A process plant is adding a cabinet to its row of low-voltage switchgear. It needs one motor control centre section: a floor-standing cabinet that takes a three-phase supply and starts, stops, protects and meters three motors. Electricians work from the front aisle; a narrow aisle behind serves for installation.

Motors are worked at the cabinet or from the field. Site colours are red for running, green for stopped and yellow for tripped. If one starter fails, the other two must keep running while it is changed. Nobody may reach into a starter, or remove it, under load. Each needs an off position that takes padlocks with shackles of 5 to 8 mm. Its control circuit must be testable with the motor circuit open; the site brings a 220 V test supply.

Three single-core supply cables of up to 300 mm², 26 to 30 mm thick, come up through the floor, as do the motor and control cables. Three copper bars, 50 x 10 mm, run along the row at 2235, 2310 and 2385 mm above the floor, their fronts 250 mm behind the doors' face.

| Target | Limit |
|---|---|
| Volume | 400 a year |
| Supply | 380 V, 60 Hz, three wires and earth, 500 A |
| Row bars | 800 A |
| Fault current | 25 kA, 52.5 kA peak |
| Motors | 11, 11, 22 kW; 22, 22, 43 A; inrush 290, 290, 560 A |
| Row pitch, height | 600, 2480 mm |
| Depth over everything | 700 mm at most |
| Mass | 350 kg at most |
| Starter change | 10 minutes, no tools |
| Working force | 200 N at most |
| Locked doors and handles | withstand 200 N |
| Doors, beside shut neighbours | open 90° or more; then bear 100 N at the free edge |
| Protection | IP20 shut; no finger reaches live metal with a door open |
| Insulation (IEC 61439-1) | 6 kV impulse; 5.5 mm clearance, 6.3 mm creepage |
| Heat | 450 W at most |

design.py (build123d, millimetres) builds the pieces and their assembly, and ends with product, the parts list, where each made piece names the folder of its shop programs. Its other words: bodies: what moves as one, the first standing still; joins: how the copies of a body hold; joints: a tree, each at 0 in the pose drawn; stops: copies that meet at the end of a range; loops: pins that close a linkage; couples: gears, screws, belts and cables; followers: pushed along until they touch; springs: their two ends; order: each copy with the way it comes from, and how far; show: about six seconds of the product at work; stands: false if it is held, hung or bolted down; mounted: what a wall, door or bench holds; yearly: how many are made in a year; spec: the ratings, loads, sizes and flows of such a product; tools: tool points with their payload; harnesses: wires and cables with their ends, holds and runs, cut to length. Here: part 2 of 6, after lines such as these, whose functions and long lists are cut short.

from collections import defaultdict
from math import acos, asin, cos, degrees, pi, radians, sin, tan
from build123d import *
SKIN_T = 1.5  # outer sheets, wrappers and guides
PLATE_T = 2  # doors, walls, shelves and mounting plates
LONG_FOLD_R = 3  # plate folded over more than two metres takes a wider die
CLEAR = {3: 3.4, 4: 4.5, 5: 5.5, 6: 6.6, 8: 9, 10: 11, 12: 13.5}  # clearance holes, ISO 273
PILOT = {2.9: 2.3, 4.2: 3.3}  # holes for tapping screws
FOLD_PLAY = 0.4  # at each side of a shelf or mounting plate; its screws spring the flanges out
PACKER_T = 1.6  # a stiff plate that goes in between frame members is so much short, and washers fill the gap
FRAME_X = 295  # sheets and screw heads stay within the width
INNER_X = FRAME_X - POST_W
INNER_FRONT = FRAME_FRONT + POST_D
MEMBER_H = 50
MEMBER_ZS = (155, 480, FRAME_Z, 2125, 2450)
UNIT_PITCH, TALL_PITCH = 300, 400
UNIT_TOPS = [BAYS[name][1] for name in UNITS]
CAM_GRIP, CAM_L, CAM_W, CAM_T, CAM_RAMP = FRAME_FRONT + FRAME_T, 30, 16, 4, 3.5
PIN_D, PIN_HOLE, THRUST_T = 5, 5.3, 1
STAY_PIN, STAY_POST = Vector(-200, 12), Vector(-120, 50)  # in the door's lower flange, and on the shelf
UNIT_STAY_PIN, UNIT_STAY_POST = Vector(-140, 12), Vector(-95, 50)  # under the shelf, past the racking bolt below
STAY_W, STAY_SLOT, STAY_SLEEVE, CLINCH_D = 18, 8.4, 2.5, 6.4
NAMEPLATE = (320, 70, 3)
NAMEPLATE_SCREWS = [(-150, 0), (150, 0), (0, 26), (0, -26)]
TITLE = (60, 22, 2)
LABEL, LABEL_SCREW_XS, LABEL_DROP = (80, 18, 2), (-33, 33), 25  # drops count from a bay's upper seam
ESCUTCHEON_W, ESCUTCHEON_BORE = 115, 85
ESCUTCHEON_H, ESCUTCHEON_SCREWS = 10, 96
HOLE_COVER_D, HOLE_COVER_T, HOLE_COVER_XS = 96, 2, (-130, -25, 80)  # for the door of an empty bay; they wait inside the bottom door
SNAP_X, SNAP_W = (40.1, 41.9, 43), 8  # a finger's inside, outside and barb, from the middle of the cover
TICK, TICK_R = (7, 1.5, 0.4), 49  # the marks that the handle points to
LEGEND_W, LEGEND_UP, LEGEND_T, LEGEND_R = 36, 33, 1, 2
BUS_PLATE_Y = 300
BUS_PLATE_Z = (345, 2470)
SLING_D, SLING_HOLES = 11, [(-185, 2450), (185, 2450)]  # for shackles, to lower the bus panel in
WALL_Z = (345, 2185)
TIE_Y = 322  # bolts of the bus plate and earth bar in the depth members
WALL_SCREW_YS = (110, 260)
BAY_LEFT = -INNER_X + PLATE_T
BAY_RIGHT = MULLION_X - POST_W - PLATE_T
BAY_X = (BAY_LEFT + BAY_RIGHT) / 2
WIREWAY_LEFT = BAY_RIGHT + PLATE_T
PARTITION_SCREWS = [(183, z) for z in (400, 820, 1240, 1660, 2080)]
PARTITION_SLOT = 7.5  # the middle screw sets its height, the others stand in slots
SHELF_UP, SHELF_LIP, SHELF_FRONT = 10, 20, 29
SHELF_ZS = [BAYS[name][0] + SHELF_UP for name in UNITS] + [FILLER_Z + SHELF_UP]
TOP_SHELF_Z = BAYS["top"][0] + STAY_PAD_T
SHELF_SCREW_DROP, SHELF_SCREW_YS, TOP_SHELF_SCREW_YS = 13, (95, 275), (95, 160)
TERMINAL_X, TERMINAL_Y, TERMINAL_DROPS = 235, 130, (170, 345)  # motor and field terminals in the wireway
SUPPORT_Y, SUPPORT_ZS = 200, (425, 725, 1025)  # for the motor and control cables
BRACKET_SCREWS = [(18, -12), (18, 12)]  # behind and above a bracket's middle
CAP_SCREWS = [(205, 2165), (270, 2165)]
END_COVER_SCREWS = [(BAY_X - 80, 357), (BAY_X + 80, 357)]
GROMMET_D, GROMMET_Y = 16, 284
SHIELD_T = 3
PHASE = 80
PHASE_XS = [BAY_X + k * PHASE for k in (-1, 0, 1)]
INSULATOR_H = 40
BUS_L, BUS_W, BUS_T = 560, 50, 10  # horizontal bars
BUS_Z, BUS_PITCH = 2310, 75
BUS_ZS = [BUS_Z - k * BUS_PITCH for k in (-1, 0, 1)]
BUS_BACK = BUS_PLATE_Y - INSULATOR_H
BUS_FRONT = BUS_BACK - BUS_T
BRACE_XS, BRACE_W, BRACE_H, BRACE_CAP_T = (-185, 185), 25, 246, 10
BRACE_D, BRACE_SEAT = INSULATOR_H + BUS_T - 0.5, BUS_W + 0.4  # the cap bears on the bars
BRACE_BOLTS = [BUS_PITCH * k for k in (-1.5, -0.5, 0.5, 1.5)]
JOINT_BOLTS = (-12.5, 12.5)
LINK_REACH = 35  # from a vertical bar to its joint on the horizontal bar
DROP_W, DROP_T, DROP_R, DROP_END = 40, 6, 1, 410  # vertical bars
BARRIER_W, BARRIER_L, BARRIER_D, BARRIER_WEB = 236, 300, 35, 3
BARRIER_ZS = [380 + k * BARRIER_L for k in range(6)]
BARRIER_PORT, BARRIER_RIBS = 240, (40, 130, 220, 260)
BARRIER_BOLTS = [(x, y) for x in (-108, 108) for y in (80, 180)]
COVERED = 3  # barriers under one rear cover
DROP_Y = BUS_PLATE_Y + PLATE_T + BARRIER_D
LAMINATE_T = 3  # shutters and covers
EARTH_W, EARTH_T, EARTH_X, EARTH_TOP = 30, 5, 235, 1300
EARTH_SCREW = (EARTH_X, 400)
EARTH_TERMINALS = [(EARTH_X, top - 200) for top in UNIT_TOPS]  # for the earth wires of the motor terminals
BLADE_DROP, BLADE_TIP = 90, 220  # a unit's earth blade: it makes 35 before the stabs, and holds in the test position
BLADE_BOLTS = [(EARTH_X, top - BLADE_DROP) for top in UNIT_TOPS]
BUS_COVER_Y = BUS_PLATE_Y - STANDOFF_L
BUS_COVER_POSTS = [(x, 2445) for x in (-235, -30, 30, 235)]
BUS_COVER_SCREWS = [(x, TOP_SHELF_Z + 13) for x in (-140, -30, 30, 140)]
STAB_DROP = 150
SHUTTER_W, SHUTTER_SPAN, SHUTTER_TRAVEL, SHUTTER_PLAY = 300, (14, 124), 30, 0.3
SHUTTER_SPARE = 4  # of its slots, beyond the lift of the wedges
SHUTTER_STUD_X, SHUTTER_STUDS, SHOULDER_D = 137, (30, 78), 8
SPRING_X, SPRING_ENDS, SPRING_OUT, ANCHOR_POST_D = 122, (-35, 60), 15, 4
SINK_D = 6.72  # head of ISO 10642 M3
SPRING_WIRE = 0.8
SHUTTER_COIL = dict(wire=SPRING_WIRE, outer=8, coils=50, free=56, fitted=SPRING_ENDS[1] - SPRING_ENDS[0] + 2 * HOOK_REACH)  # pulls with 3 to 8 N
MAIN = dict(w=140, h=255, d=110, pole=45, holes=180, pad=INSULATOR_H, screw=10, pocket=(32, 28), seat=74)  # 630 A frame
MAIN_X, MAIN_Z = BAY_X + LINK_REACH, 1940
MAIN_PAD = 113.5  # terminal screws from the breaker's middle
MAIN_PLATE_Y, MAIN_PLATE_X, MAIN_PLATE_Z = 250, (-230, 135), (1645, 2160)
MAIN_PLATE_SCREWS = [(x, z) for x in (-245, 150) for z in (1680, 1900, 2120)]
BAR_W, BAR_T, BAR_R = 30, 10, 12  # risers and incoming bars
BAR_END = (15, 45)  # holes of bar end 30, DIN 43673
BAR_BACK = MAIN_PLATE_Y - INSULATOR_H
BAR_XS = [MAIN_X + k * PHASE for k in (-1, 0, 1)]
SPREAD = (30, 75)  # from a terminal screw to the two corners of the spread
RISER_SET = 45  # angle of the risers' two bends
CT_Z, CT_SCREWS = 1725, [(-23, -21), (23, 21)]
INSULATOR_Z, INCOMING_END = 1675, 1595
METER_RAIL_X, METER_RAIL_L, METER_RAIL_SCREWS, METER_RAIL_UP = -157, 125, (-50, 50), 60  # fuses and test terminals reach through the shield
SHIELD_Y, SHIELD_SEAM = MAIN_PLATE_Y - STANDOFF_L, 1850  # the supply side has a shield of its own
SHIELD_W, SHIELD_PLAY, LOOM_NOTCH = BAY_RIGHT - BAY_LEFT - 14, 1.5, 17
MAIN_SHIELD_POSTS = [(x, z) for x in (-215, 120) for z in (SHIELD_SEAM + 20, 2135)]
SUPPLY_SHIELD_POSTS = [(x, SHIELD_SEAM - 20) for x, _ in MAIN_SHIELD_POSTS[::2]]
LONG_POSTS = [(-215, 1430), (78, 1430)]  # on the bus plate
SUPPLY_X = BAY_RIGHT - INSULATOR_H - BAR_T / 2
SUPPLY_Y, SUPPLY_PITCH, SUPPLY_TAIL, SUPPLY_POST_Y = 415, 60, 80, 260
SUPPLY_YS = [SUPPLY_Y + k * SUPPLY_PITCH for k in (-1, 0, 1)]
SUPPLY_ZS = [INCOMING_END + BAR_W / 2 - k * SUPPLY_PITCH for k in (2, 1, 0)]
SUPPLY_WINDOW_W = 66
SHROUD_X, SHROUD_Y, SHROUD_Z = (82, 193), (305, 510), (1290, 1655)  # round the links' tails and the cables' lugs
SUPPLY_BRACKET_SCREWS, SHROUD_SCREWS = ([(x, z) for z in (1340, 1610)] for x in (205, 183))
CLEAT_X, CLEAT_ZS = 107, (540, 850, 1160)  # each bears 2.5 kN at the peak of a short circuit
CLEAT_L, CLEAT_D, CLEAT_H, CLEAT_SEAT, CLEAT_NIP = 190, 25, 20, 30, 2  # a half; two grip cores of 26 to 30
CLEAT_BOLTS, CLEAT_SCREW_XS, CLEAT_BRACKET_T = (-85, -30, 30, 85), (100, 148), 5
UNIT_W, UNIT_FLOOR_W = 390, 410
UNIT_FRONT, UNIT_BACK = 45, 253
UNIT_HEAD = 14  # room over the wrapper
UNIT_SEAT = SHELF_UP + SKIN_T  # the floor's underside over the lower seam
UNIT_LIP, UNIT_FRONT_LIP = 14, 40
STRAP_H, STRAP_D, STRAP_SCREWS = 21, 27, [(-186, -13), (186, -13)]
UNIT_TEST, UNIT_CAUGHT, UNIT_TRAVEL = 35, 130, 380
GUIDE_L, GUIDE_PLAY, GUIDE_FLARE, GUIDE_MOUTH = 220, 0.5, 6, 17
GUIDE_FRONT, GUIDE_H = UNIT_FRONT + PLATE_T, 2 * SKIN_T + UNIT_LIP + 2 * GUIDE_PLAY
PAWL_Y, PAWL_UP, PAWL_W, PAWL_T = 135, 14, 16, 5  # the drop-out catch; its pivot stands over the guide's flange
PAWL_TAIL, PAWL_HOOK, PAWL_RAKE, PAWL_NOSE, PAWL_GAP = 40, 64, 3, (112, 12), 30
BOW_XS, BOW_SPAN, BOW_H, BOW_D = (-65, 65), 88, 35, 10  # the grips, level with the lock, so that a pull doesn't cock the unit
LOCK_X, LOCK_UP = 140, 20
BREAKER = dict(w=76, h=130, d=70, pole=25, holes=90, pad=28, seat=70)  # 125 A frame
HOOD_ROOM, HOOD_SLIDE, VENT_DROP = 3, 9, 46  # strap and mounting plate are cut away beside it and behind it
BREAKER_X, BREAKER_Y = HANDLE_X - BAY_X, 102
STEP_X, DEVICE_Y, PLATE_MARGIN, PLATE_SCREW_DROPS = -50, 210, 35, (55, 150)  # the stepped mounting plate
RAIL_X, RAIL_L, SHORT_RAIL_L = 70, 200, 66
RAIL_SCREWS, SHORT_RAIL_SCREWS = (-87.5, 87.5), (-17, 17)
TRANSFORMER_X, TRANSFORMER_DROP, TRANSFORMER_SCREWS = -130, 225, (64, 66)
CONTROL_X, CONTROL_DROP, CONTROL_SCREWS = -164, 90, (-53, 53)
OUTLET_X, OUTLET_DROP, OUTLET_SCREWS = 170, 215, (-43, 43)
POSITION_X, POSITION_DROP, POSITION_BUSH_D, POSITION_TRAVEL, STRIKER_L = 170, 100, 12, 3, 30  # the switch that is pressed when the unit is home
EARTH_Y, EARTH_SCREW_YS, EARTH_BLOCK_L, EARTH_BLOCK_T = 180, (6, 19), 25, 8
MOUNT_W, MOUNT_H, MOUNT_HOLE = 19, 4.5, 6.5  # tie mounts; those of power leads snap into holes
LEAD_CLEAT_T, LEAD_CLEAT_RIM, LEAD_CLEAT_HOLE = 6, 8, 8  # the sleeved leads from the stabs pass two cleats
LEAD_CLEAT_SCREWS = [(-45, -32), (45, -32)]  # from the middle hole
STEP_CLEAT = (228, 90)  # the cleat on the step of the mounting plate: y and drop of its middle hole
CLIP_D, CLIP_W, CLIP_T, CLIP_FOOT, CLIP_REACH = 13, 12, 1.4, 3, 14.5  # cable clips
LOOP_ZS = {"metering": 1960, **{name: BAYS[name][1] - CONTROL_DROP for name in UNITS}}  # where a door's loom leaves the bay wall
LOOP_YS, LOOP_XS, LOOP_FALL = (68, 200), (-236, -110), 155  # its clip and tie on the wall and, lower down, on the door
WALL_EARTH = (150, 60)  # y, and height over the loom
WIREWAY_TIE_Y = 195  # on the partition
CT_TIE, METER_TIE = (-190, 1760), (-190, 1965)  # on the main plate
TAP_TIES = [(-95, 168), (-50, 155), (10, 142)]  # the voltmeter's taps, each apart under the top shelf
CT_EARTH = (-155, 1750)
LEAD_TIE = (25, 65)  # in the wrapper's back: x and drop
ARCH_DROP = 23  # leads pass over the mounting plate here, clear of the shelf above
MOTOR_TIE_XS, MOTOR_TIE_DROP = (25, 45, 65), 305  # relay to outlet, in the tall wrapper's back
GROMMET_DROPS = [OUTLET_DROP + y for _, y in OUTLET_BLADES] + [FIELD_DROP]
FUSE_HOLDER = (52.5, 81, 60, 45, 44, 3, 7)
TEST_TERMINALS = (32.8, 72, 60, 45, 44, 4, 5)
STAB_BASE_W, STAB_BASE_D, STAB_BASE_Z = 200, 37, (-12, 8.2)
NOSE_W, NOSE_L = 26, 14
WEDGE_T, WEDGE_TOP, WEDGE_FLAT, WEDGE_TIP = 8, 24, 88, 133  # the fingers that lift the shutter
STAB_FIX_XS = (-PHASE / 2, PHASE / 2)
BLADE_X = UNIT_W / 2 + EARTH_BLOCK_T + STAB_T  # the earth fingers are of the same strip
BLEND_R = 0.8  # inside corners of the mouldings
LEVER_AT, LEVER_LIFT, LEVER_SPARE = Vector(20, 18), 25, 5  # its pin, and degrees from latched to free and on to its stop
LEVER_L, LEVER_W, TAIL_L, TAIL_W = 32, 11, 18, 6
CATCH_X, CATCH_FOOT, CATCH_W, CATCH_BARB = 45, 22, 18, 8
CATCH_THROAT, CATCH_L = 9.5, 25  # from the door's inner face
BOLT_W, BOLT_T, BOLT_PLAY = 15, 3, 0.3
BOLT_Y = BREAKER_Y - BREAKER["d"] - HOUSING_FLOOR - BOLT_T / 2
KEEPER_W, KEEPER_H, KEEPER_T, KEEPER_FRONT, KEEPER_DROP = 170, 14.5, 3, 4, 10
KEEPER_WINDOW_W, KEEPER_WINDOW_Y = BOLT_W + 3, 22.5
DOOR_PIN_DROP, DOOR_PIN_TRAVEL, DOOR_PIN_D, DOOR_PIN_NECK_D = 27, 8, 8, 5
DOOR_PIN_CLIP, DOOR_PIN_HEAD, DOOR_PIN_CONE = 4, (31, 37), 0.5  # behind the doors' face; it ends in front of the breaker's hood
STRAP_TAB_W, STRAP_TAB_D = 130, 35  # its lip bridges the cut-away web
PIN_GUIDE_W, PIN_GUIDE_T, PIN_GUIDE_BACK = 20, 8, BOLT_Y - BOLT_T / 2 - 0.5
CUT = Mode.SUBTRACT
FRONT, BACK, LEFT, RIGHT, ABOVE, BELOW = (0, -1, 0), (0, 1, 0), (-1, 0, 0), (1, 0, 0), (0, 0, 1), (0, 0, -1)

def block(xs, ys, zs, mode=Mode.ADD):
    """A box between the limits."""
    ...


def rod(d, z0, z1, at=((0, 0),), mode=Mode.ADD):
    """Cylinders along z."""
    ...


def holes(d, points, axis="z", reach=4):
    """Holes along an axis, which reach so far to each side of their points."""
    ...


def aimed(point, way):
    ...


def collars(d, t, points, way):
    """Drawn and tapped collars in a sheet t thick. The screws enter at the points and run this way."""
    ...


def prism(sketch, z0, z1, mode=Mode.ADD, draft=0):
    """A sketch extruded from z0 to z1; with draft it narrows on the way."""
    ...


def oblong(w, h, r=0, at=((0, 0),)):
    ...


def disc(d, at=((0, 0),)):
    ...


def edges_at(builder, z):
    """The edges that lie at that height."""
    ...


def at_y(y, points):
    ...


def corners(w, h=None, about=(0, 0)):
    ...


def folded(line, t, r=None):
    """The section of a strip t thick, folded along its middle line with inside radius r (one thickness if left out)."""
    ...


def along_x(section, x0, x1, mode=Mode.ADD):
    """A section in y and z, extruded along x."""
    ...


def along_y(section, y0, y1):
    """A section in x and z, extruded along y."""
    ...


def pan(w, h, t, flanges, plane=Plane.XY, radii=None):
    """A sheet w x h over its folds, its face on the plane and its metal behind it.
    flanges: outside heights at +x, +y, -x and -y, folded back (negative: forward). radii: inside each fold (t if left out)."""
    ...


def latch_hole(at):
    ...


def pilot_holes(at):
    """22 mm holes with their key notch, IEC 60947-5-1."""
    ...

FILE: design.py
def make_door_catch():
    """About the handle's axis, on the door's inner face. The operator's lever drops in behind its barb, whose slope lifts it as the door shuts.."""
    x, edge, m = CATCH_X + PLATE_T / 2, LEVER_AT.Y - LEVER_W / 2 - 1, PLATE_T / 2
    with BuildPart() as catch:
        along_y(folded([(CATCH_X + CATCH_FOOT, -m), (x, -m), (x, -CATCH_THROAT)], PLATE_T), edge - CATCH_W, edge)
        with BuildSketch(Plane.YZ.offset(CATCH_X)), Locations((edge, -CATCH_THROAT)):
            Polygon((-CATCH_W, 0), (-CATCH_W, CATCH_THROAT - CATCH_L), (-1, CATCH_THROAT - CATCH_L), (CATCH_BARB, -2), (CATCH_BARB, 0), align=None)
        extrude(amount=PLATE_T, dir=RIGHT)
    return catch.part


def sign(size, screws):
    with BuildPart() as plate:
        prism(oblong(size[0], size[1], 1), 0, size[2])
        if screws:
            holes(CLEAR[3], screws)
    return plate.part


def make_nameplate():
    return sign(NAMEPLATE, NAMEPLATE_SCREWS)


def make_unit_label():
    return sign(LABEL, [(x, 0) for x in LABEL_SCREW_XS])


def make_switch_title():
    return sign(TITLE, [])


def make_legend_plate():
    with BuildPart() as plate:
        prism(oblong(LEGEND_W, LEGEND_UP, at=[(0, LEGEND_UP / 2)]), 0, LEGEND_T)
        fillet(plate.edges().filter_by(Axis.Z).group_by(Axis.Y)[-1], LEGEND_R)
        rod(LEGEND_W, 0, LEGEND_T)
        pilot_holes([(0, 0)])
    return plate.part


def snap_finger():
    """Its barb catches behind the collar of an escutcheon."""
    (inner, outer, barb), catch = SNAP_X, -ESCUTCHEON_H - 0.2
    with BuildSketch() as section:
        Polygon((inner, 1), (outer, 1), (outer - 0.1, catch), (barb, catch), (outer - 0.4, catch - 2.6), (inner + 0.2, catch - 2.6), align=None)
    with BuildPart() as finger:
        along_y(section.sketch, -SNAP_W / 2, SNAP_W / 2)
    return finger.part


def make_hole_cover():
    """Closes the escutcheon of an empty bay. Windows over the barbs let it leave its mould without slides."""
    finger = snap_finger()
    with BuildPart() as cover:
        rod(HOLE_COVER_D, 0, HOLE_COVER_T)
        add([Rot(0, 0, 90 * k) * finger for k in range(4)])
        with PolarLocations(SNAP_X[1] + 1.5, 4):
            Box(3, SNAP_W, 5, mode=CUT)
        holes(CLEAR[5], [(0, 0, 0)])
    return cover.part


def make_escutcheon():
    wall, screws = 2, corners(ESCUTCHEON_SCREWS)
    with BuildPart() as plate:
        prism(oblong(ESCUTCHEON_W, ESCUTCHEON_W, 4), 0, ESCUTCHEON_H, draft=2)
        fillet(plate.edges().group_by(Axis.Z)[-1], 1.5)
        prism(oblong(ESCUTCHEON_W - 2 * wall, ESCUTCHEON_W - 2 * wall, 2), 0, ESCUTCHEON_H - wall, CUT, 2)
        prism(disc(ESCUTCHEON_BORE + 3), ESCUTCHEON_H - wall, 0, draft=2)  # collar
        prism(disc(5.8, screws), ESCUTCHEON_H - wall, 0, draft=2)
        fillet(edges_at(plate, ESCUTCHEON_H - wall), BLEND_R)
        prism(disc(ESCUTCHEON_BORE + 0.5), ESCUTCHEON_H, 0, CUT, 2)
        prism(disc(PILOT[2.9] + 0.05, screws), 0, ESCUTCHEON_H - wall + 0.3, CUT, 0.5)
        with BuildSketch(Plane.XY.offset(ESCUTCHEON_H)), PolarLocations(TICK_R, 3, 90, 90, endpoint=True):
            Rectangle(*TICK[:2])  # on, tripped and off
        extrude(amount=-TICK[2], taper=10, mode=CUT)
    return plate.part


# ================================================================ Inner steel

def stab_levels():
    return [top - STAB_DROP for top in UNIT_TOPS]


def shutter_studs(level):
    return [(BAY_X + side * SHUTTER_STUD_X, level + z) for side in (-1, 1) for z in SHUTTER_STUDS]


def barrier_bolts():
    return [(BAY_X + x, z + dz) for z in BARRIER_ZS for x, dz in BARRIER_BOLTS]


def cleat_screws():
    return [(x, z) for z in CLEAT_ZS for x in CLEAT_SCREW_XS]


def shelf_screws():
    """y and z of the screws in the bay wall and in the partition."""
    return [(y, z - SHELF_SCREW_DROP) for z in SHELF_ZS for y in SHELF_SCREW_YS] + [(y, TOP_SHELF_Z - SHELF_SCREW_DROP) for y in TOP_SHELF_SCREW_YS]


def make_bus_plate():
    left, right, y = PLATE_T / 2 - INNER_X, INNER_X - PACKER_T - PLATE_T / 2, BUS_PLATE_Y
    through = (y - 1, y + PLATE_T + 1)
    tapped = PARTITION_SCREWS + MAIN_PLATE_SCREWS + BUS_COVER_POSTS + LONG_POSTS + [EARTH_SCREW]
    for top in UNIT_TOPS:
        tapped += shutter_studs(top - STAB_DROP) + [(BAY_X + POSITION_X, top - POSITION_DROP)]
        tapped += [(BAY_X + CONTROL_X, top - CONTROL_DROP + z) for z in CONTROL_SCREWS] + [(BAY_X + OUTLET_X, top - OUTLET_DROP + z) for z in OUTLET_SCREWS]
    with BuildPart() as plate:
        prism(folded([(left, y + 35), (left, y + PLATE_T / 2), (right, y + PLATE_T / 2), (right, y + 35)], PLATE_T, LONG_FOLD_R), *BUS_PLATE_Z)
        for z in stab_levels():  # one window for all three phases
            block((BAY_X - 105, BAY_X + 105), through, (z - 25, z + 35), CUT)
        block((PHASE_XS[0] - 25, PHASE_XS[2] + 70), through, (BUS_ZS[2] - 45, BUS_ZS[0] + 45), CUT)  # window for the links
        block((SUPPLY_X - SUPPLY_WINDOW_W / 2, SUPPLY_X + SUPPLY_WINDOW_W / 2), through, (SUPPLY_ZS[0] - SUPPLY_TAIL - 5, MAIN_PLATE_Z[0]), CUT)
        collars(5, PLATE_T, at_y(y, tapped), BACK)
        collars(5, PLATE_T, at_y(y + PLATE_T, END_COVER_SCREWS + SUPPLY_BRACKET_SCREWS + cleat_screws() + barrier_bolts()), FRONT)
        collars(4, PLATE_T, [(BAY_X + side * SPRING_X, y, z + SPRING_ENDS[0]) for z in stab_levels() for side in (-1, 1)], BACK)
        holes(CLEAR[8], at_y(y, EARTH_TERMINALS), "y")  # for the screws' tips
        holes(CLEAR[8], at_y(y, BLADE_BOLTS), "y")
        holes(SLING_D, at_y(y, SLING_HOLES), "y")
        holes(CLEAR[8], [(u, y, BUS_Z + z) for u in BRACE_XS for z in BRACE_BOLTS], "y")
        holes(CLEAR[6], [(x, TIE_Y, z) for x in (left, right) for z in MEMBER_ZS[1:]], "x")
    return plate.part


def make_bay_wall():
    with BuildPart() as wall:
        block((-INNER_X, BAY_LEFT), (UNIT_FRONT, BUS_PLATE_Y), WALL_Z)
        holes(CLEAR[5], [(BAY_LEFT, y, z) for y in WALL_SCREW_YS for z in MEMBER_ZS[1:4]], "x")
        collars(5, PLATE_T, [(BAY_LEFT, y, z) for y, z in shelf_screws()], LEFT)
        collars(5, PLATE_T, [(BAY_LEFT, LOOP_YS[0], z + CLIP_REACH) for z in LOOP_ZS.values()], LEFT)
        holes(5, [(BAY_LEFT, WALL_EARTH[0], z + WALL_EARTH[1]) for z in LOOP_ZS.values()], "x")
    return wall.part


def wireway_brackets():
    """y and z of the terminal brackets, then of the cable supports."""
    return [(TERMINAL_Y, top - drop) for top in UNIT_TOPS for drop in TERMINAL_DROPS] + [(SUPPORT_Y, z) for z in SUPPORT_ZS]


def make_partition():
    x, front, back = BAY_RIGHT + PLATE_T / 2, INNER_FRONT + PLATE_T / 2, BUS_PLATE_Y - PLATE_T / 2
    middle = PARTITION_SCREWS[len(PARTITION_SCREWS) // 2]
    with BuildPart() as partition:
        prism(folded([(x + 25, front), (x, front), (x, back), (x + 25, back)], PLATE_T), *WALL_Z)
        holes(CLEAR[5], at_y(front, [middle]) + at_y(back, [middle]), "y")
        with BuildSketch(Plane.XZ), Locations(*[at for at in PARTITION_SCREWS if at != middle]):
            SlotOverall(PARTITION_SLOT, CLEAR[5], rotation=90)
        extrude(amount=BUS_PLATE_Y, dir=BACK, mode=CUT)
        brackets = CAP_SCREWS + [(y + dy, z + dz) for y, z in wireway_brackets() for dy, dz in BRACKET_SCREWS]
        collars(5, PLATE_T, [(WIREWAY_LEFT, y, z) for y, z in brackets], LEFT)
        collars(5, PLATE_T, [(BAY_RIGHT, y, z) for y, z in shelf_screws()], RIGHT)
        holes(GROMMET_D, [(x, GROMMET_Y, top - drop) for top in UNIT_TOPS for drop in GROMMET_DROPS], "x")
        holes(MOUNT_HOLE, [(x, WIREWAY_TIE_Y, top - drop) for top in UNIT_TOPS for drop in GROMMET_DROPS], "x")
        holes(CLEAR[8], [(x, SUPPLY_POST_Y, z) for z in SUPPLY_ZS], "x")
        for _, z in BLADE_BOLTS:  # each earth blade passes a notch, which keeps it level
            block((BAY_RIGHT, x + 25), (BUS_PLATE_Y - 2 * EARTH_T - 2, BUS_PLATE_Y), (z - EARTH_W / 2 - 0.5, z + EARTH_W / 2 + 0.5), CUT)
    return partition.part


def shelf_pan(back, rear_flange, screw_ys):
    pan(BAY_RIGHT - BAY_LEFT - 2 * FOLD_PLAY, back - SHELF_FRONT, PLATE_T, (SHELF_LIP, rear_flange, SHELF_LIP, SHELF_LIP), Plane((0, (SHELF_FRONT + back) / 2, 0)))
    holes(CLEAR[5], [(x - BAY_X, y, -SHELF_SCREW_DROP) for x in (BAY_LEFT, BAY_RIGHT) for y in screw_ys], "x")
    holes(CLINCH_D, [STAY_POST - (BAY_X, 0)])


def lock_slot(y):
    block((LOCK_X - CAM_W / 2 - 2, LOCK_X + CAM_L - 2), (y - 0.3, y + CAM_T + 0.3), (-4, 4), CUT)


def make_shelf():
    with BuildPart() as shelf:
        shelf_pan(BUS_PLATE_Y - 1, 0, SHELF_SCREW_YS)
        lock_slot(UNIT_FRONT + CAM_GRIP)  # connected
        lock_slot(UNIT_FRONT + CAM_GRIP - UNIT_TEST)  # test
        prism(oblong(KEEPER_WINDOW_W, 10, at=[(BREAKER_X, SHELF_FRONT)]), -SHELF_LIP, 0, CUT)  # for the racking bolt below
        block((BREAKER_X, UNIT_STAY_POST.X - BAY_X + 4), (0, SHELF_FRONT + 5), (KEEPER_H - SHELF_LIP, 0), CUT)  # for a unit's stay
        holes(5, [UNIT_STAY_POST - (BAY_X, 0)])
    return shelf.part


def make_bolt_keeper():
    """On the lip of the shelf over a unit. A raised bolt can neither leave its window nor pass its front edge."""
    m = KEEPER_T / 2
    with BuildPart() as keeper:
        along_x(folded([(KEEPER_FRONT, m), (SHELF_FRONT - m, m), (SHELF_FRONT - m, KEEPER_H)], KEEPER_T), -KEEPER_W / 2, KEEPER_W / 2)
        block((-KEEPER_WINDOW_W / 2, KEEPER_WINDOW_W / 2), (KEEPER_WINDOW_Y, SHELF_FRONT), (0, KEEPER_H), CUT)
    return keeper.part


def make_top_shelf():
    with BuildPart() as shelf:
        shelf_pan(BUS_COVER_Y + PLATE_T, -25, TOP_SHELF_SCREW_YS)
        collars(5, PLATE_T, [(x - BAY_X, BUS_COVER_Y, z - TOP_SHELF_Z) for x, z in BUS_COVER_SCREWS], BACK)
        holes(MOUNT_HOLE, [(x - BAY_X, y) for x, y in TAP_TIES])
    return shelf.part


def guide_channel():
    """As on the right: the inner face of its web on x = 0. At the front the web runs on as a flared lead-in."""
    m, bend = SKIN_T / 2, 2 * SKIN_T
    along_y(folded([(-30, m), (m, m), (m, GUIDE_H - m), (-8.5, GUIDE_H - m)], SKIN_T), 0, GUIDE_L)
    prism(folded([(m, 0), (m, -bend), (m + GUIDE_FLARE, -GUIDE_MOUTH)], SKIN_T), bend + 0.5, GUIDE_H - bend - 0.5)


def make_unit_guide():
    with BuildPart() as guide:
        guide_channel()
        mirror(about=Plane.YZ, mode=Mode.REPLACE)
    return guide.part


def make_catch_guide():
    """The unit's pawl drops into the gap in its flange."""
    gap = PAWL_Y + PAWL_HOOK - 1 - UNIT_CAUGHT - GUIDE_FRONT
    with BuildPart() as guide:
        guide_channel()
        block((-10, SKIN_T), (gap, gap + PAWL_GAP), (GUIDE_H - 2 * SKIN_T - 1, GUIDE_H), CUT)
    return guide.part


def wireway_angle(reach, height):
    prism(folded([(1, 30), (1, 1), (reach, 1)], PLATE_T), -height / 2, height / 2)
    holes(CLEAR[5], [(0, y, z) for y, z in BRACKET_SCREWS], "x")


def make_terminal_bracket():
    with BuildPart() as bracket:
        wireway_angle(TERMINAL_X + SHORT_RAIL_L / 2 - WIREWAY_LEFT, 40)
        holes(4, [(TERMINAL_X - WIREWAY_LEFT + x, 0, 0) for x in SHORT_RAIL_SCREWS], "y")
    return bracket.part


def make_cable_support():
    with BuildPart() as support:
        wireway_angle(92, 40)
        for x in (20, 40, 60, 80):  # slots for ties
            block((x - 2, x + 2), (-1, 3), (-6, 6), CUT)
    return support.part


def make_wireway_cap():
    x, z = BAY_RIGHT + 1.5 * PLATE_T, WALL_Z[1] - PLATE_T / 2
    with BuildPart() as cap:
        along_y(folded([(x, z - 29), (x, z), (FRAME_X - 3, z)], PLATE_T), BUS_COVER_Y, BUS_PLATE_Y - 5)
        block((INNER_X + 3, FRAME_X - 3), (BUS_PLATE_Y - 5, BUS_PLATE_Y + 70), (WALL_Z[1] - PLATE_T, WALL_Z[1]))  # keeps a finger from the bars' ends
        holes(CLEAR[5], [(x, y, z) for y, z in CAP_SCREWS], "x")
    return cap.part


def make_bus_end_cover():
    y, z = BUS_PLATE_Y + 1.5 * PLATE_T, BARRIER_ZS[0] - PLATE_T / 2
    with BuildPart() as cover:
        along_x(folded([(y, BUS_PLATE_Z[0]), (y, z), (DROP_Y + BARRIER_D + LAMINATE_T, z)], PLATE_T), BAY_X - BARRIER_W / 2, BAY_X + BARRIER_W / 2)
        holes(CLEAR[5], [(x, y, z) for x, z in END_COVER_SCREWS], "y")
    return cover.part


def make_main_plate():
    (left, right), y, foot = MAIN_PLATE_X, MAIN_PLATE_Y + PLATE_T / 2, BUS_PLATE_Y - PLATE_T / 2
    with BuildPart() as plate:
        prism(folded([(left - 24, foot), (left, foot), (left, y), (right, y), (right, foot), (right + 24, foot)], PLATE_T), *MAIN_PLATE_Z)
        holes(CLEAR[5], [(x, foot, z) for x, z in MAIN_PLATE_SCREWS], "y")
        collars(5, PLATE_T, at_y(MAIN_PLATE_Y, corners(MAIN["pole"], MAIN["holes"], (MAIN_X, MAIN_Z)) + MAIN_SHIELD_POSTS + SUPPLY_SHIELD_POSTS), BACK)
        holes(5, at_y(y, [CT_EARTH]), "y")
        holes(CLEAR[8], [(x, y, INSULATOR_Z) for x in BAR_XS], "y")
        collars(4, PLATE_T, at_y(MAIN_PLATE_Y, [(x + dx, CT_Z + dz) for x in BAR_XS for dx, dz in CT_SCREWS] + [(METER_RAIL_X + x, MAIN_Z) for x in METER_RAIL_SCREWS]), BACK)
    return plate.part


def shield_sheet(low, high, posts, corner=5):
    """About the main breaker's middle."""
    prism(oblong(SHIELD_W, high - low, corner, [(BAY_X - MAIN_X, (low + high) / 2 - MAIN_Z)]), 0, SHIELD_T)
    holes(CLEAR[5], [(x - MAIN_X, z - MAIN_Z) for x, z in posts])


def make_main_shield():
    with BuildPart() as shield:
        shield_sheet(SHIELD_SEAM + 1, TOP_SHELF_Z - PLATE_T - 3, MAIN_SHIELD_POSTS)  # lifted behind the top shelf's lip, so that no finger passes over it
        prism(oblong(60, 90, 5), 0, SHIELD_T, CUT)  # for the toggle
        prism(oblong(TEST_TERMINALS[0] + FUSE_HOLDER[0] + 4, FUSE_HOLDER[3] + 4, 2, [(METER_RAIL_X - MAIN_X, 0)]), 0, SHIELD_T, CUT)
        prism(oblong(50, 70, 5, [(BAY_LEFT - MAIN_X, LOOP_ZS["metering"] + CLIP_REACH - MAIN_Z)]), 0, SHIELD_T, CUT)  # for the meters' loom and its clip
    return shield.part


def make_supply_shield():
    """Before and over all that stays live with the main breaker off: its top is bent back, and fits round the breaker and the main plate."""
    top, m, middle = SHIELD_SEAM - 1 - MAIN_Z, SHIELD_T / 2, BAY_X - MAIN_X
    back, plate, through = SHIELD_Y - BUS_PLATE_Y, SHIELD_Y - MAIN_PLATE_Y, (top - 2 * SHIELD_T, top)
    left, right = (x - MAIN_X + side * (PLATE_T / 2 + SHIELD_PLAY) for x, side in zip(MAIN_PLATE_X, (-1, 1)))
    with BuildPart() as shield:
        shield_sheet(SHELF_ZS[-1] + 8, SHIELD_SEAM - 10, SUPPLY_SHIELD_POSTS + LONG_POSTS, corner=0)
        fillet(shield.edges().filter_by(Axis.Z).group_by(Axis.Y)[0], 5)
        along_x(folded([(top - 10, m), (top - m, m), (top - m, back + PLATE_T + SHIELD_PLAY)], SHIELD_T), middle - SHIELD_W / 2, middle + SHIELD_W / 2)
        block((left, right), through, (back, plate + SHIELD_PLAY), CUT)
        block((-MAIN["w"] / 2 - SHIELD_PLAY, MAIN["w"] / 2 + SHIELD_PLAY), through, (back, plate + MAIN["d"] + SHIELD_PLAY), CUT)
        block([CT_TIE[0] - MAIN_X + side * LOOM_NOTCH / 2 for side in (-1, 1)], through, (back, plate + LOOM_NOTCH), CUT)
    return shield.part


def make_supply_bracket():
    """In line with the partition, behind the bus plate: it carries the links' rear insulators and the shroud, and closes the shroud's right side."""
    x, y, back = BAY_RIGHT + PLATE_T / 2, BUS_PLATE_Y + 1.5 * PLATE_T, SHROUD_Y[1] - PLATE_T / 2
    inset = 2 * SHIELD_T + 0.5
    with BuildPart() as bracket:
        prism(folded([(SUPPLY_BRACKET_SCREWS[0][0] + 10, y), (x, y), (x, back), (SHROUD_X[1], back)], PLATE_T), SHROUD_Z[0] + inset, SHROUD_Z[1] - inset)
        holes(CLEAR[5], at_y(y, SUPPLY_BRACKET_SCREWS), "y")
        holes(CLEAR[8], [(x, v, z) for v, z in zip(SUPPLY_YS, SUPPLY_ZS)], "x")
        collars(5, PLATE_T, at_y(SHROUD_Y[1], SHROUD_SCREWS), FRONT)
    return bracket.part


def make_supply_shroud():
    """Keeps the supply's tails and lugs covered while a back sheet is off. The cables enter from below, beside its floor."""
    (left, right), (front, back), (low, high), m = SHROUD_X, SHROUD_Y, SHROUD_Z, SHIELD_T / 2
    depth, sill = back + SHIELD_T - front, low + 2 * SHIELD_T
    with BuildPart() as shroud:
        pan(right - left, high - sill, SHIELD_T, (depth, depth, 0, 0), Plane(((left + right) / 2, back + SHIELD_T, (sill + high) / 2), LEFT, BACK))
        along_x(folded([(back + m, sill + 10), (back + m, low + m), (front, low + m)], SHIELD_T), CLEAT_X + CLEAT_SEAT / 2 + SHIELD_T, right)
        holes(CLEAR[5], at_y(back, SHROUD_SCREWS), "y")
    return shroud.part


def make_cleat_bracket():
    x, y = CLEAT_X - CLEAT_D - CLEAT_BRACKET_T / 2, BUS_PLATE_Y + PLATE_T + CLEAT_BRACKET_T / 2
    with BuildPart() as bracket:
        prism(folded([(CLEAT_SCREW_XS[1] + 9, y), (x, y), (x, SUPPLY_Y + CLEAT_L / 2)], CLEAT_BRACKET_T), -CLEAT_H / 2, CLEAT_H / 2)
        holes(CLEAR[5], [(u, y, 0) for u in CLEAT_SCREW_XS], "y")
        holes(6, [(x, SUPPLY_Y + v, 0) for v in CLEAT_BOLTS], "x")  # tapped
    return bracket.part


def cleat_outline():
    """Its parting face on y = 0."""
    with BuildSketch() as outline:
        Rectangle(CLEAT_L, CLEAT_D, align=(Align.CENTER, Align.MIN))
        with Locations((0, -CLEAT_NIP)), GridLocations(SUPPLY_PITCH, 0, 3, 1):
            Circle(CLEAT_SEAT / 2, mode=CUT)
        fillet(outline.vertices(), 2)
    return outline.sketch


def make_cleat_half():
    with BuildPart() as half:
        prism(cleat_outline(), -CLEAT_H / 2, CLEAT_H / 2)
        holes(CLEAR[6], [(x, 0, 0) for x in CLEAT_BOLTS], "y", CLEAT_D)
    return half.part


def make_bus_cover():
    """One of two halves, each of which passes the top door. Its wing reaches past the bars' ends to the side sheet."""
    low = TOP_SHELF_Z + 5
    with BuildPart() as cover:
        with BuildSketch() as outline, Locations((1, low - BUS_Z)):
            Rectangle(INNER_X - 3, BUS_PLATE_Z[1] - low, align=Align.MIN)
            Rectangle(FRAME_X - 3, MEMBER_ZS[-1] - MEMBER_H / 2 - 2 - low, align=Align.MIN)
            fillet(outline.vertices(), 3)
        extrude(amount=SHIELD_T / 2, both=True)
        holes(CLEAR[5], [(x, z - BUS_Z) for x, z in BUS_COVER_POSTS + BUS_COVER_SCREWS if x > 0])
    return cover.part


# ================================================================ Buses

def horizontal_bar(phase):
    with BuildPart() as bar:
        prism(oblong(BUS_L, BUS_W), 0, BUS_T)
        rod(CLEAR[12], 0, BUS_T, [(side * (BUS_L / 2 - end), 0) for side in (-1, 1) for end in (20, 60)], CUT)  # bar end 50, DIN 43673
        rod(CLEAR[8], 0, BUS_T, [(BAR_XS[phase], y) for y in JOINT_BOLTS], CUT)
    return bar.part


def make_horizontal_bar_l1():
    return horizontal_bar(0)


def make_horizontal_bar_l2():
    return horizontal_bar(1)


def make_horizontal_bar_l3():
    return horizontal_bar(2)


def vertical_bar(phase):
    """Edge on to the front, where the stabs grip it. The bar comes tinned from the mill."""
    joint = BUS_ZS[phase] - DROP_END
    with BuildPart() as bar:
        prism(oblong(DROP_T, DROP_W, DROP_R), 0, joint + BUS_W / 2)
        holes(CLEAR[8], [(0, 0, joint + z) for z in JOINT_BOLTS], "x")
    return bar.part


def make_vertical_bar_l1():
    return vertical_bar(0)


def make_vertical_bar_l2():
    return vertical_bar(1)


def make_vertical_bar_l3():
    return vertical_bar(2)


def make_bus_link():
    """About the vertical bar's middle plane and the horizontal bar's back."""
    reach = DROP_Y - BUS_BACK
    with BuildPart() as link:
        prism(folded([(LINK_REACH + 17, DROP_T / 2), (DROP_T, DROP_T / 2), (DROP_T, reach + DROP_W / 2)], DROP_T, 8), -BUS_W / 2, BUS_W / 2)
        holes(CLEAR[8], [(LINK_REACH, DROP_T / 2, z) for z in JOINT_BOLTS], "y")
        holes(CLEAR[8], [(DROP_T, reach, z) for z in JOINT_BOLTS], "x")
    return link.part

def spreader(side, length):
    """A flat bar from the breaker's terminal screw along +y; the outer ones step out from the poles' pitch to the phases'."""
    out = side * (PHASE - MAIN["pole"])
    line = [(0, -12.5), (0, SPREAD[0]), (out, SPREAD[1]), (out, length)] if side else [(0, -12.5), (0, length)]
    prism(folded(line, BAR_W, 5), 0, BAR_T)
    rod(CLEAR[10], 0, BAR_T, mode=CUT)
    return out


def riser(phase):
    """Passes in front of the lower bars and is set back to its own."""
    joint, m, offset = BUS_ZS[phase] - MAIN_Z - MAIN_PAD, BAR_T / 2, BUS_FRONT - BAR_BACK
    knee = joint - BUS_W / 2 - 8
    with BuildPart() as bar:
        out = spreader(phase - 1, SPREAD[1] + 8)
        line = [(SPREAD[1] + 8, m), (knee - offset / tan(radians(RISER_SET)), m), (knee, m - offset), (joint + BUS_W / 2, m - offset)]
        along_x(folded(line, BAR_T, BAR_R), out - BAR_W / 2, out + BAR_W / 2)
        rod(CLEAR[8], -offset, BAR_T - offset, [(out, joint + y) for y in JOINT_BOLTS], CUT)
        rod(4, 0, BAR_T, [(out / 2, sum(SPREAD) / 2)], CUT)  # the voltmeter's tap
    return bar.part


def make_riser_l1():
    return riser(0)


def make_riser_l2():
    return riser(1)


def make_riser_l3():
    return riser(2)


def incoming_bar(side):
    length = MAIN_Z - MAIN_PAD - INCOMING_END
    with BuildPart() as bar:
        out = spreader(side, length)
        rod(CLEAR[8], 0, BAR_T, [(out, MAIN_Z - MAIN_PAD - INSULATOR_Z)], CUT)
        rod(CLEAR[10], 0, BAR_T, [(out, length - end) for end in BAR_END], CUT)
    return bar.part


def make_outer_incoming_bar():
    return incoming_bar(1)


def make_middle_incoming_bar():
    return incoming_bar(0)


def supply_link(phase):
    """From the face of its incoming bar across the bay and back through the bus plate; its tail hangs in line with the site's cable."""
    x, y, z, front = BAR_XS[phase], SUPPLY_YS[phase], SUPPLY_ZS[phase], BAR_BACK - 1.5 * BAR_T
    half, m = BAR_W / 2, BAR_T / 2
    with BuildPart() as link:
        prism(folded([(x - half, front), (SUPPLY_X, front), (SUPPLY_X, y + half)], BAR_T, BAR_R), z - half, z + half)
        block((x - half, x + half), (front - m, front + m), (z, INCOMING_END + sum(BAR_END)))
        block((SUPPLY_X - m, SUPPLY_X + m), (y - half, y + half), (z - SUPPLY_TAIL, z))
        holes(CLEAR[10], [(x, front, INCOMING_END + end) for end in BAR_END], "y", BAR_T)
        holes(CLEAR[10], [(SUPPLY_X, y, z - SUPPLY_TAIL + end) for end in BAR_END], "x", BAR_T)  # bar end 30, DIN 43673
        holes(CLEAR[8], [(SUPPLY_X, v, z) for v in (SUPPLY_POST_Y, y)], "x", BAR_T)
    return link.part


def make_supply_link_l1():
    return supply_link(0)


def make_supply_link_l2():
    return supply_link(1)


def make_supply_link_l3():
    return supply_link(2)


def make_bus_brace():
    with BuildPart() as brace:
        prism(oblong(BRACE_W, BRACE_H), 0, BRACE_D)
        prism(oblong(BRACE_W + 2, BRACE_SEAT, at=[(0, z - BUS_Z) for z in BUS_ZS]), INSULATOR_H, INSULATOR_H + BUS_T, CUT)
        rod(CLEAR[8], 0, INSULATOR_H + BUS_T, [(0, y) for y in BRACE_BOLTS], CUT)
    return brace.part


def make_brace_cap():
    with BuildPart() as cap:
        prism(oblong(BRACE_W, BRACE_H), 0, BRACE_CAP_T)
        rod(CLEAR[8], 0, BRACE_CAP_T, [(0, y) for y in BRACE_BOLTS], CUT)
    return cap.part


def wedge_slots(levels):
    return oblong(WEDGE_T + 5, WEDGE_TOP - STAB_BASE_Z[0] + 6, 3.5, [(x, y + (WEDGE_TOP + STAB_BASE_Z[0]) / 2) for x in STAB_FIX_XS for y in levels])


def make_bus_barrier():
    """One of two like halves, its outer face on z = 0. Each bar has a channel of its own; the walls of the halves lap."""
    bars, middle, lap = (-PHASE, 0, PHASE), BARRIER_L / 2, 3
    walls = [x + side * 18 for x in bars for side in (-1, 1)]
    with BuildPart() as barrier:
        prism(oblong(BARRIER_W, BARRIER_L, at=[(0, middle)]), 0, BARRIER_WEB)
        prism(oblong(6, BARRIER_L, at=[(x, middle) for x in walls]), BARRIER_WEB, BARRIER_D - lap, draft=1)
        prism(oblong(2.2, BARRIER_L - 2, at=[(x + 1.3, middle) for x in walls]), BARRIER_D - lap, BARRIER_D + lap - 0.2, draft=1)  # tongues
        ribs = [(x, y) for x in bars for y in BARRIER_RIBS]
        prism(oblong(34, 6, at=ribs), BARRIER_WEB, BARRIER_D - lap, draft=1)  # two of them hood each port
        prism(oblong(DROP_T + 0.5, 8, at=ribs), BARRIER_D, BARRIER_D - DROP_W / 2, CUT, 0.5)  # seats of the bars
        prism(disc(17, BARRIER_BOLTS), BARRIER_WEB, BARRIER_D - lap, draft=1)
        prism(disc(13, BARRIER_BOLTS), BARRIER_D - lap, BARRIER_D, draft=1)
        prism(disc(CLEAR[5] + 0.6, BARRIER_BOLTS), BARRIER_D, 0, CUT, 0.5)
        prism(oblong(26, 24, 2, [(x, BARRIER_PORT) for x in bars]), 0, BARRIER_WEB, CUT)
        prism(wedge_slots([BARRIER_PORT]), 0, BARRIER_WEB, CUT)
    return barrier.part


def make_barrier_cover():
    """Closes the ports of three rear halves."""
    feet, length = [k * BARRIER_L for k in range(COVERED)], COVERED * BARRIER_L
    with BuildPart() as cover:
        prism(oblong(BARRIER_W, length - 1, 2, [(0, length / 2)]), 0, LAMINATE_T)
        holes(CLEAR[5], [(x, foot + y) for foot in feet for x, y in BARRIER_BOLTS])
        prism(wedge_slots([foot + BARRIER_PORT for foot in feet]), 0, LAMINATE_T, CUT)
    return cover.part


def make_shutter():
    """About the stabs' level, open: it rides on the two wedges."""
    low, high = SHUTTER_SPAN
    with BuildPart() as shutter:
        with BuildSketch():
            add(oblong(SHUTTER_W, high - low, 3, [(0, (low + high) / 2)]))
            add(oblong(WEDGE_T + 4, 2 * (WEDGE_TOP - low), at=[(x, low) for x in STAB_FIX_XS]), mode=CUT)
            with Locations(*[(side * SHUTTER_STUD_X, y + (SHUTTER_TRAVEL - SHUTTER_SPARE) / 2) for side in (-1, 1) for y in SHUTTER_STUDS]):
                SlotCenterToCenter(SHUTTER_TRAVEL + SHUTTER_SPARE, SHOULDER_D + 0.4, rotation=90, mode=CUT)
        extrude(amount=LAMINATE_T)
        with Locations(*[aimed((side * SPRING_X, SPRING_ENDS[1]), BELOW) for side in (-1, 1)]):
            CounterSinkHole(CLEAR[3] / 2, SINK_D / 2, counter_sink_angle=90)
    return shutter.part


def coil(wire, outer, fitted, **_):
    with BuildPart() as spring:
        rod(outer, 0, fitted)
        rod(outer - 2 * wire, 0, fitted, mode=CUT)
    return spring.part


def make_shutter_spring():
    eye = (SHUTTER_COIL["outer"] - SPRING_WIRE) / 2
    tube = coil(**SHUTTER_COIL)
    with BuildPart() as spring:
        add(tube)
        holes(2 * eye - SPRING_WIRE, [(0, 0, eye), (0, 0, SHUTTER_COIL["fitted"] - eye)], "y", 2 * eye)  # the insides of its hooks
    return spring.part


def make_earth_bar():
    x, m = INNER_X - EARTH_T / 2, EARTH_T / 2
    with BuildPart() as bar:
        prism(folded([(-x, 38), (-x, m), (x, m), (x, 38)], EARTH_T), -EARTH_W / 2, EARTH_W / 2)
        holes(CLEAR[6], [(side * x, TIE_Y - BUS_PLATE_Y, 0) for side in (-1, 1)], "x")
        holes(CLEAR[8], [(u, m, 0) for u in (-200, -100, 0, 50, 100, 150, EARTH_X)], "y")
    return bar.part


def make_earth_riser():
    foot = MEMBER_ZS[0]
    with BuildPart() as bar:
        block((-EARTH_W / 2, EARTH_W / 2), (-EARTH_W / 2, EARTH_TOP - foot), (0, EARTH_T))
        rod(CLEAR[8], 0, EARTH_T, [(0, 0)] + [(0, z - foot) for _, z in BLADE_BOLTS], CUT)
        rod(CLEAR[5], 0, EARTH_T, [(0, EARTH_SCREW[1] - foot)], CUT)
        rod(6, 0, EARTH_T, [(0, z - foot) for _, z in EARTH_TERMINALS], CUT)  # tapped
    return bar.part


def make_earth_blade():
    """From the earth riser's face through the partition, and forward beside the unit."""
    x, y = BAY_X + BLADE_X, BUS_PLATE_Y - 1.5 * EARTH_T
    with BuildPart() as blade:
        prism(folded([(EARTH_X + EARTH_W / 2, y), (x, y), (x, BLADE_TIP)], EARTH_T), -EARTH_W / 2, EARTH_W / 2)
        holes(CLEAR[8], [(EARTH_X, y, 0)], "y")
    return blade.part


# ================================================================ Withdrawable unit

def bow_bolts():
    return [(x + side * BOW_SPAN / 2, LOCK_UP) for x in BOW_XS for side in (-1, 1)]


def make_unit_floor():
    """Its side lips run in the guides; the ends of the front lip stop on them."""
    back = UNIT_BACK + PLATE_T
    with BuildSketch() as lead_in, Locations((back, UNIT_LIP)):
        Polygon((0, 0), (-12, 0), (0, -6), align=None)
    with BuildPart() as floor:
        pan(UNIT_FLOOR_W, back - UNIT_FRONT, PLATE_T, (UNIT_LIP, UNIT_FRONT_LIP, UNIT_LIP, UNIT_LIP), Plane((0, (UNIT_FRONT + back) / 2, 0), (1, 0, 0), (0, 0, -1)))
        extrude(Plane.XZ.offset(-UNIT_FRONT) * Pos(LOCK_X, LOCK_UP) * Rot(0, 0, 90) * latch_hole([(0, 0)]), amount=4, both=True, mode=CUT)
        lock_slot(UNIT_FRONT + CAM_GRIP)
        holes(CLEAR[5], at_y(UNIT_FRONT, bow_bolts()), "y")
        for side in (-1, 1):
            along_x(lead_in.sketch, side * (UNIT_FLOOR_W / 2 - PLATE_T), side * UNIT_FLOOR_W / 2, CUT)
    return floor.part


def lead_ties(pitch):
    return [LEAD_TIE] + [(x, MOTOR_TIE_DROP) for x in MOTOR_TIE_XS] * (pitch == TALL_PITCH)


def wrapper(pitch):
    x, front, back = (UNIT_W - SKIN_T) / 2, UNIT_FRONT + PLATE_T + SKIN_T / 2, UNIT_BACK - SKIN_T / 2
    windows = [(k * PHASE, -STAB_DROP, NOSE_W + 2, 26) for k in (-1, 0, 1)] + [(CONTROL_X, -CONTROL_DROP, 18, 90), (OUTLET_X, -OUTLET_DROP, 26, 68)]
    pilots = corners(*TRANSFORMER_SCREWS, (TRANSFORMER_X, -TRANSFORMER_DROP))
    pilots += [(CONTROL_X, z - CONTROL_DROP) for z in CONTROL_SCREWS] + [(OUTLET_X, z - OUTLET_DROP) for z in OUTLET_SCREWS]
    with BuildPart() as sheet:
        prism(folded([(14 - x, front), (-x, front), (-x, back), (x, back), (x, front), (x - 14, front)], SKIN_T), UNIT_SEAT + 2 * PLATE_T - pitch, -UNIT_HEAD)
        for u, z, w, h in windows:
            block((u - w / 2, u + w / 2), (back - 2, back + 2), (z - h / 2, z + h / 2), CUT)
        holes(PILOT[4.2], [(u, back, z) for u, z in pilots], "y")
        holes(PILOT[4.2], [(u, front, z - UNIT_HEAD) for u, z in STRAP_SCREWS], "y")
        holes(CLEAR[4], [(u, back, -STAB_DROP) for u in STAB_FIX_XS], "y")
        holes(MOUNT_HOLE, [(u, back, -drop) for u, drop in lead_ties(pitch)], "y")
        holes(POSITION_BUSH_D + 0.3, [(POSITION_X, back, -POSITION_DROP)], "y")
        holes(CLEAR[5], [(x, EARTH_Y + y, -BLADE_DROP) for y in EARTH_SCREW_YS], "x")
        holes(CLINCH_D, [(x, PAWL_Y, SHELF_UP + GUIDE_H + PAWL_UP - pitch)], "x")
        holes(CLEAR[5], plate_screws(-1) + plate_screws(1), "x")
    return sheet.part


def make_wrapper():
    return wrapper(UNIT_PITCH)


def make_tall_wrapper():
    return wrapper(TALL_PITCH)


def make_pull_strap():
    """Ties the wrapper's sides at the top, and guides the racking bolt and the door pin. Its web is cut away over the breaker."""
    m, notch = PLATE_T / 2, BREAKER["w"] / 2 + HOOD_ROOM
    with BuildPart() as strap:
        along_x(folded([(-m, -STRAP_H), (-m, -m), (-STRAP_D, -m)], PLATE_T), -UNIT_W / 2, UNIT_W / 2)
        along_x(folded([(-STRAP_D, -m), (m - STRAP_TAB_D, -m), (m - STRAP_TAB_D, -STRAP_H)], PLATE_T), BREAKER_X - STRAP_TAB_W / 2, BREAKER_X + STRAP_TAB_W / 2)
        block((BREAKER_X - notch, BREAKER_X + notch), (BREAKER_Y - BREAKER["d"] + HOOD_SLIDE - 1 - GUIDE_FRONT, 0), (-STRAP_H, 0), CUT)
        holes(CLEAR[4], [(x, 0, z) for x, z in STRAP_SCREWS], "y")
        holes(DOOR_PIN_NECK_D + 0.8, [(BREAKER_X, -STRAP_TAB_D, UNIT_HEAD - DOOR_PIN_DROP)], "y")
        prism(oblong(BOLT_W + 2 * BOLT_PLAY, BOLT_T + 2 * BOLT_PLAY, at=[(BREAKER_X, BOLT_Y - GUIDE_FRONT)]), -PLATE_T, 0, CUT)
    return strap.part


def make_pin_guide():
    """About the door pin, under the strap. The floor of its counterbore stops the pin's head in the bolt's keyhole."""
    top = DOOR_PIN_DROP - UNIT_HEAD - PLATE_T
    with BuildPart() as guide:
        block((-PIN_GUIDE_W / 2, PIN_GUIDE_W / 2), (top - PIN_GUIDE_W, top), (PIN_GUIDE_BACK - PIN_GUIDE_T, PIN_GUIDE_BACK))
        rod(PIN_HOLE, 0, PIN_GUIDE_BACK, mode=CUT)
        rod(DOOR_PIN_D + 0.5, DOOR_PIN_HEAD[0] - DOOR_PIN_TRAVEL, PIN_GUIDE_BACK, mode=CUT)
    return guide.part


def make_lead_cleat():
    """Keeps the leads from the stabs apart and off the mounting plate's edges, and bears their forces in a short circuit."""
    (x, y), rim = LEAD_CLEAT_SCREWS[1], LEAD_CLEAT_RIM
    with BuildPart() as cleat:
        prism(oblong(2 * (x + rim), 2 * rim - y, 3, [(0, y / 2)]), 0, LEAD_CLEAT_T)
        rod(LEAD_CLEAT_HOLE, 0, LEAD_CLEAT_T, [(k * BREAKER["pole"], 0) for k in (-1, 0, 1)], CUT)
        rod(CLEAR[5], 0, LEAD_CLEAT_T, LEAD_CLEAT_SCREWS, CUT)
    return cleat.part


def cleat_seats():
    """On the mounting plate: behind the breaker, and on the left of the step."""
    return [Plane((BREAKER_X, BREAKER_Y + PLATE_T, -ARCH_DROP), LEFT, BACK), Plane((STEP_X - PLATE_T / 2, STEP_CLEAT[0], -STEP_CLEAT[1]), ABOVE, LEFT)]


def make_catch_pawl():
    """About its pivot, +x to the rear. Its weight drops the raked hook into the guide's gap, a thumb on the tail lifts it, and going in it rides up its slope."""
    half = PAWL_W / 2
    with BuildPart() as pawl:
        with BuildSketch():
            Polygon((-PAWL_TAIL, -half), (PAWL_HOOK + PAWL_RAKE, -half), (PAWL_HOOK, -PAWL_UP), (PAWL_HOOK + 5, -PAWL_UP), PAWL_NOSE,
                    (PAWL_NOSE[0], PAWL_NOSE[1] + 3), (PAWL_HOOK, half), (-PAWL_TAIL, half), align=None)
            with Locations((-PAWL_TAIL, 0)):
                Circle(half)
            Circle(STAY_SLOT / 2, mode=CUT)
        extrude(amount=PAWL_T)
    return pawl.part


def plate_screws(side):
    return [(side * UNIT_W / 2, (DEVICE_Y if side > 0 else BREAKER_Y) + 14, -drop) for drop in PLATE_SCREW_DROPS]
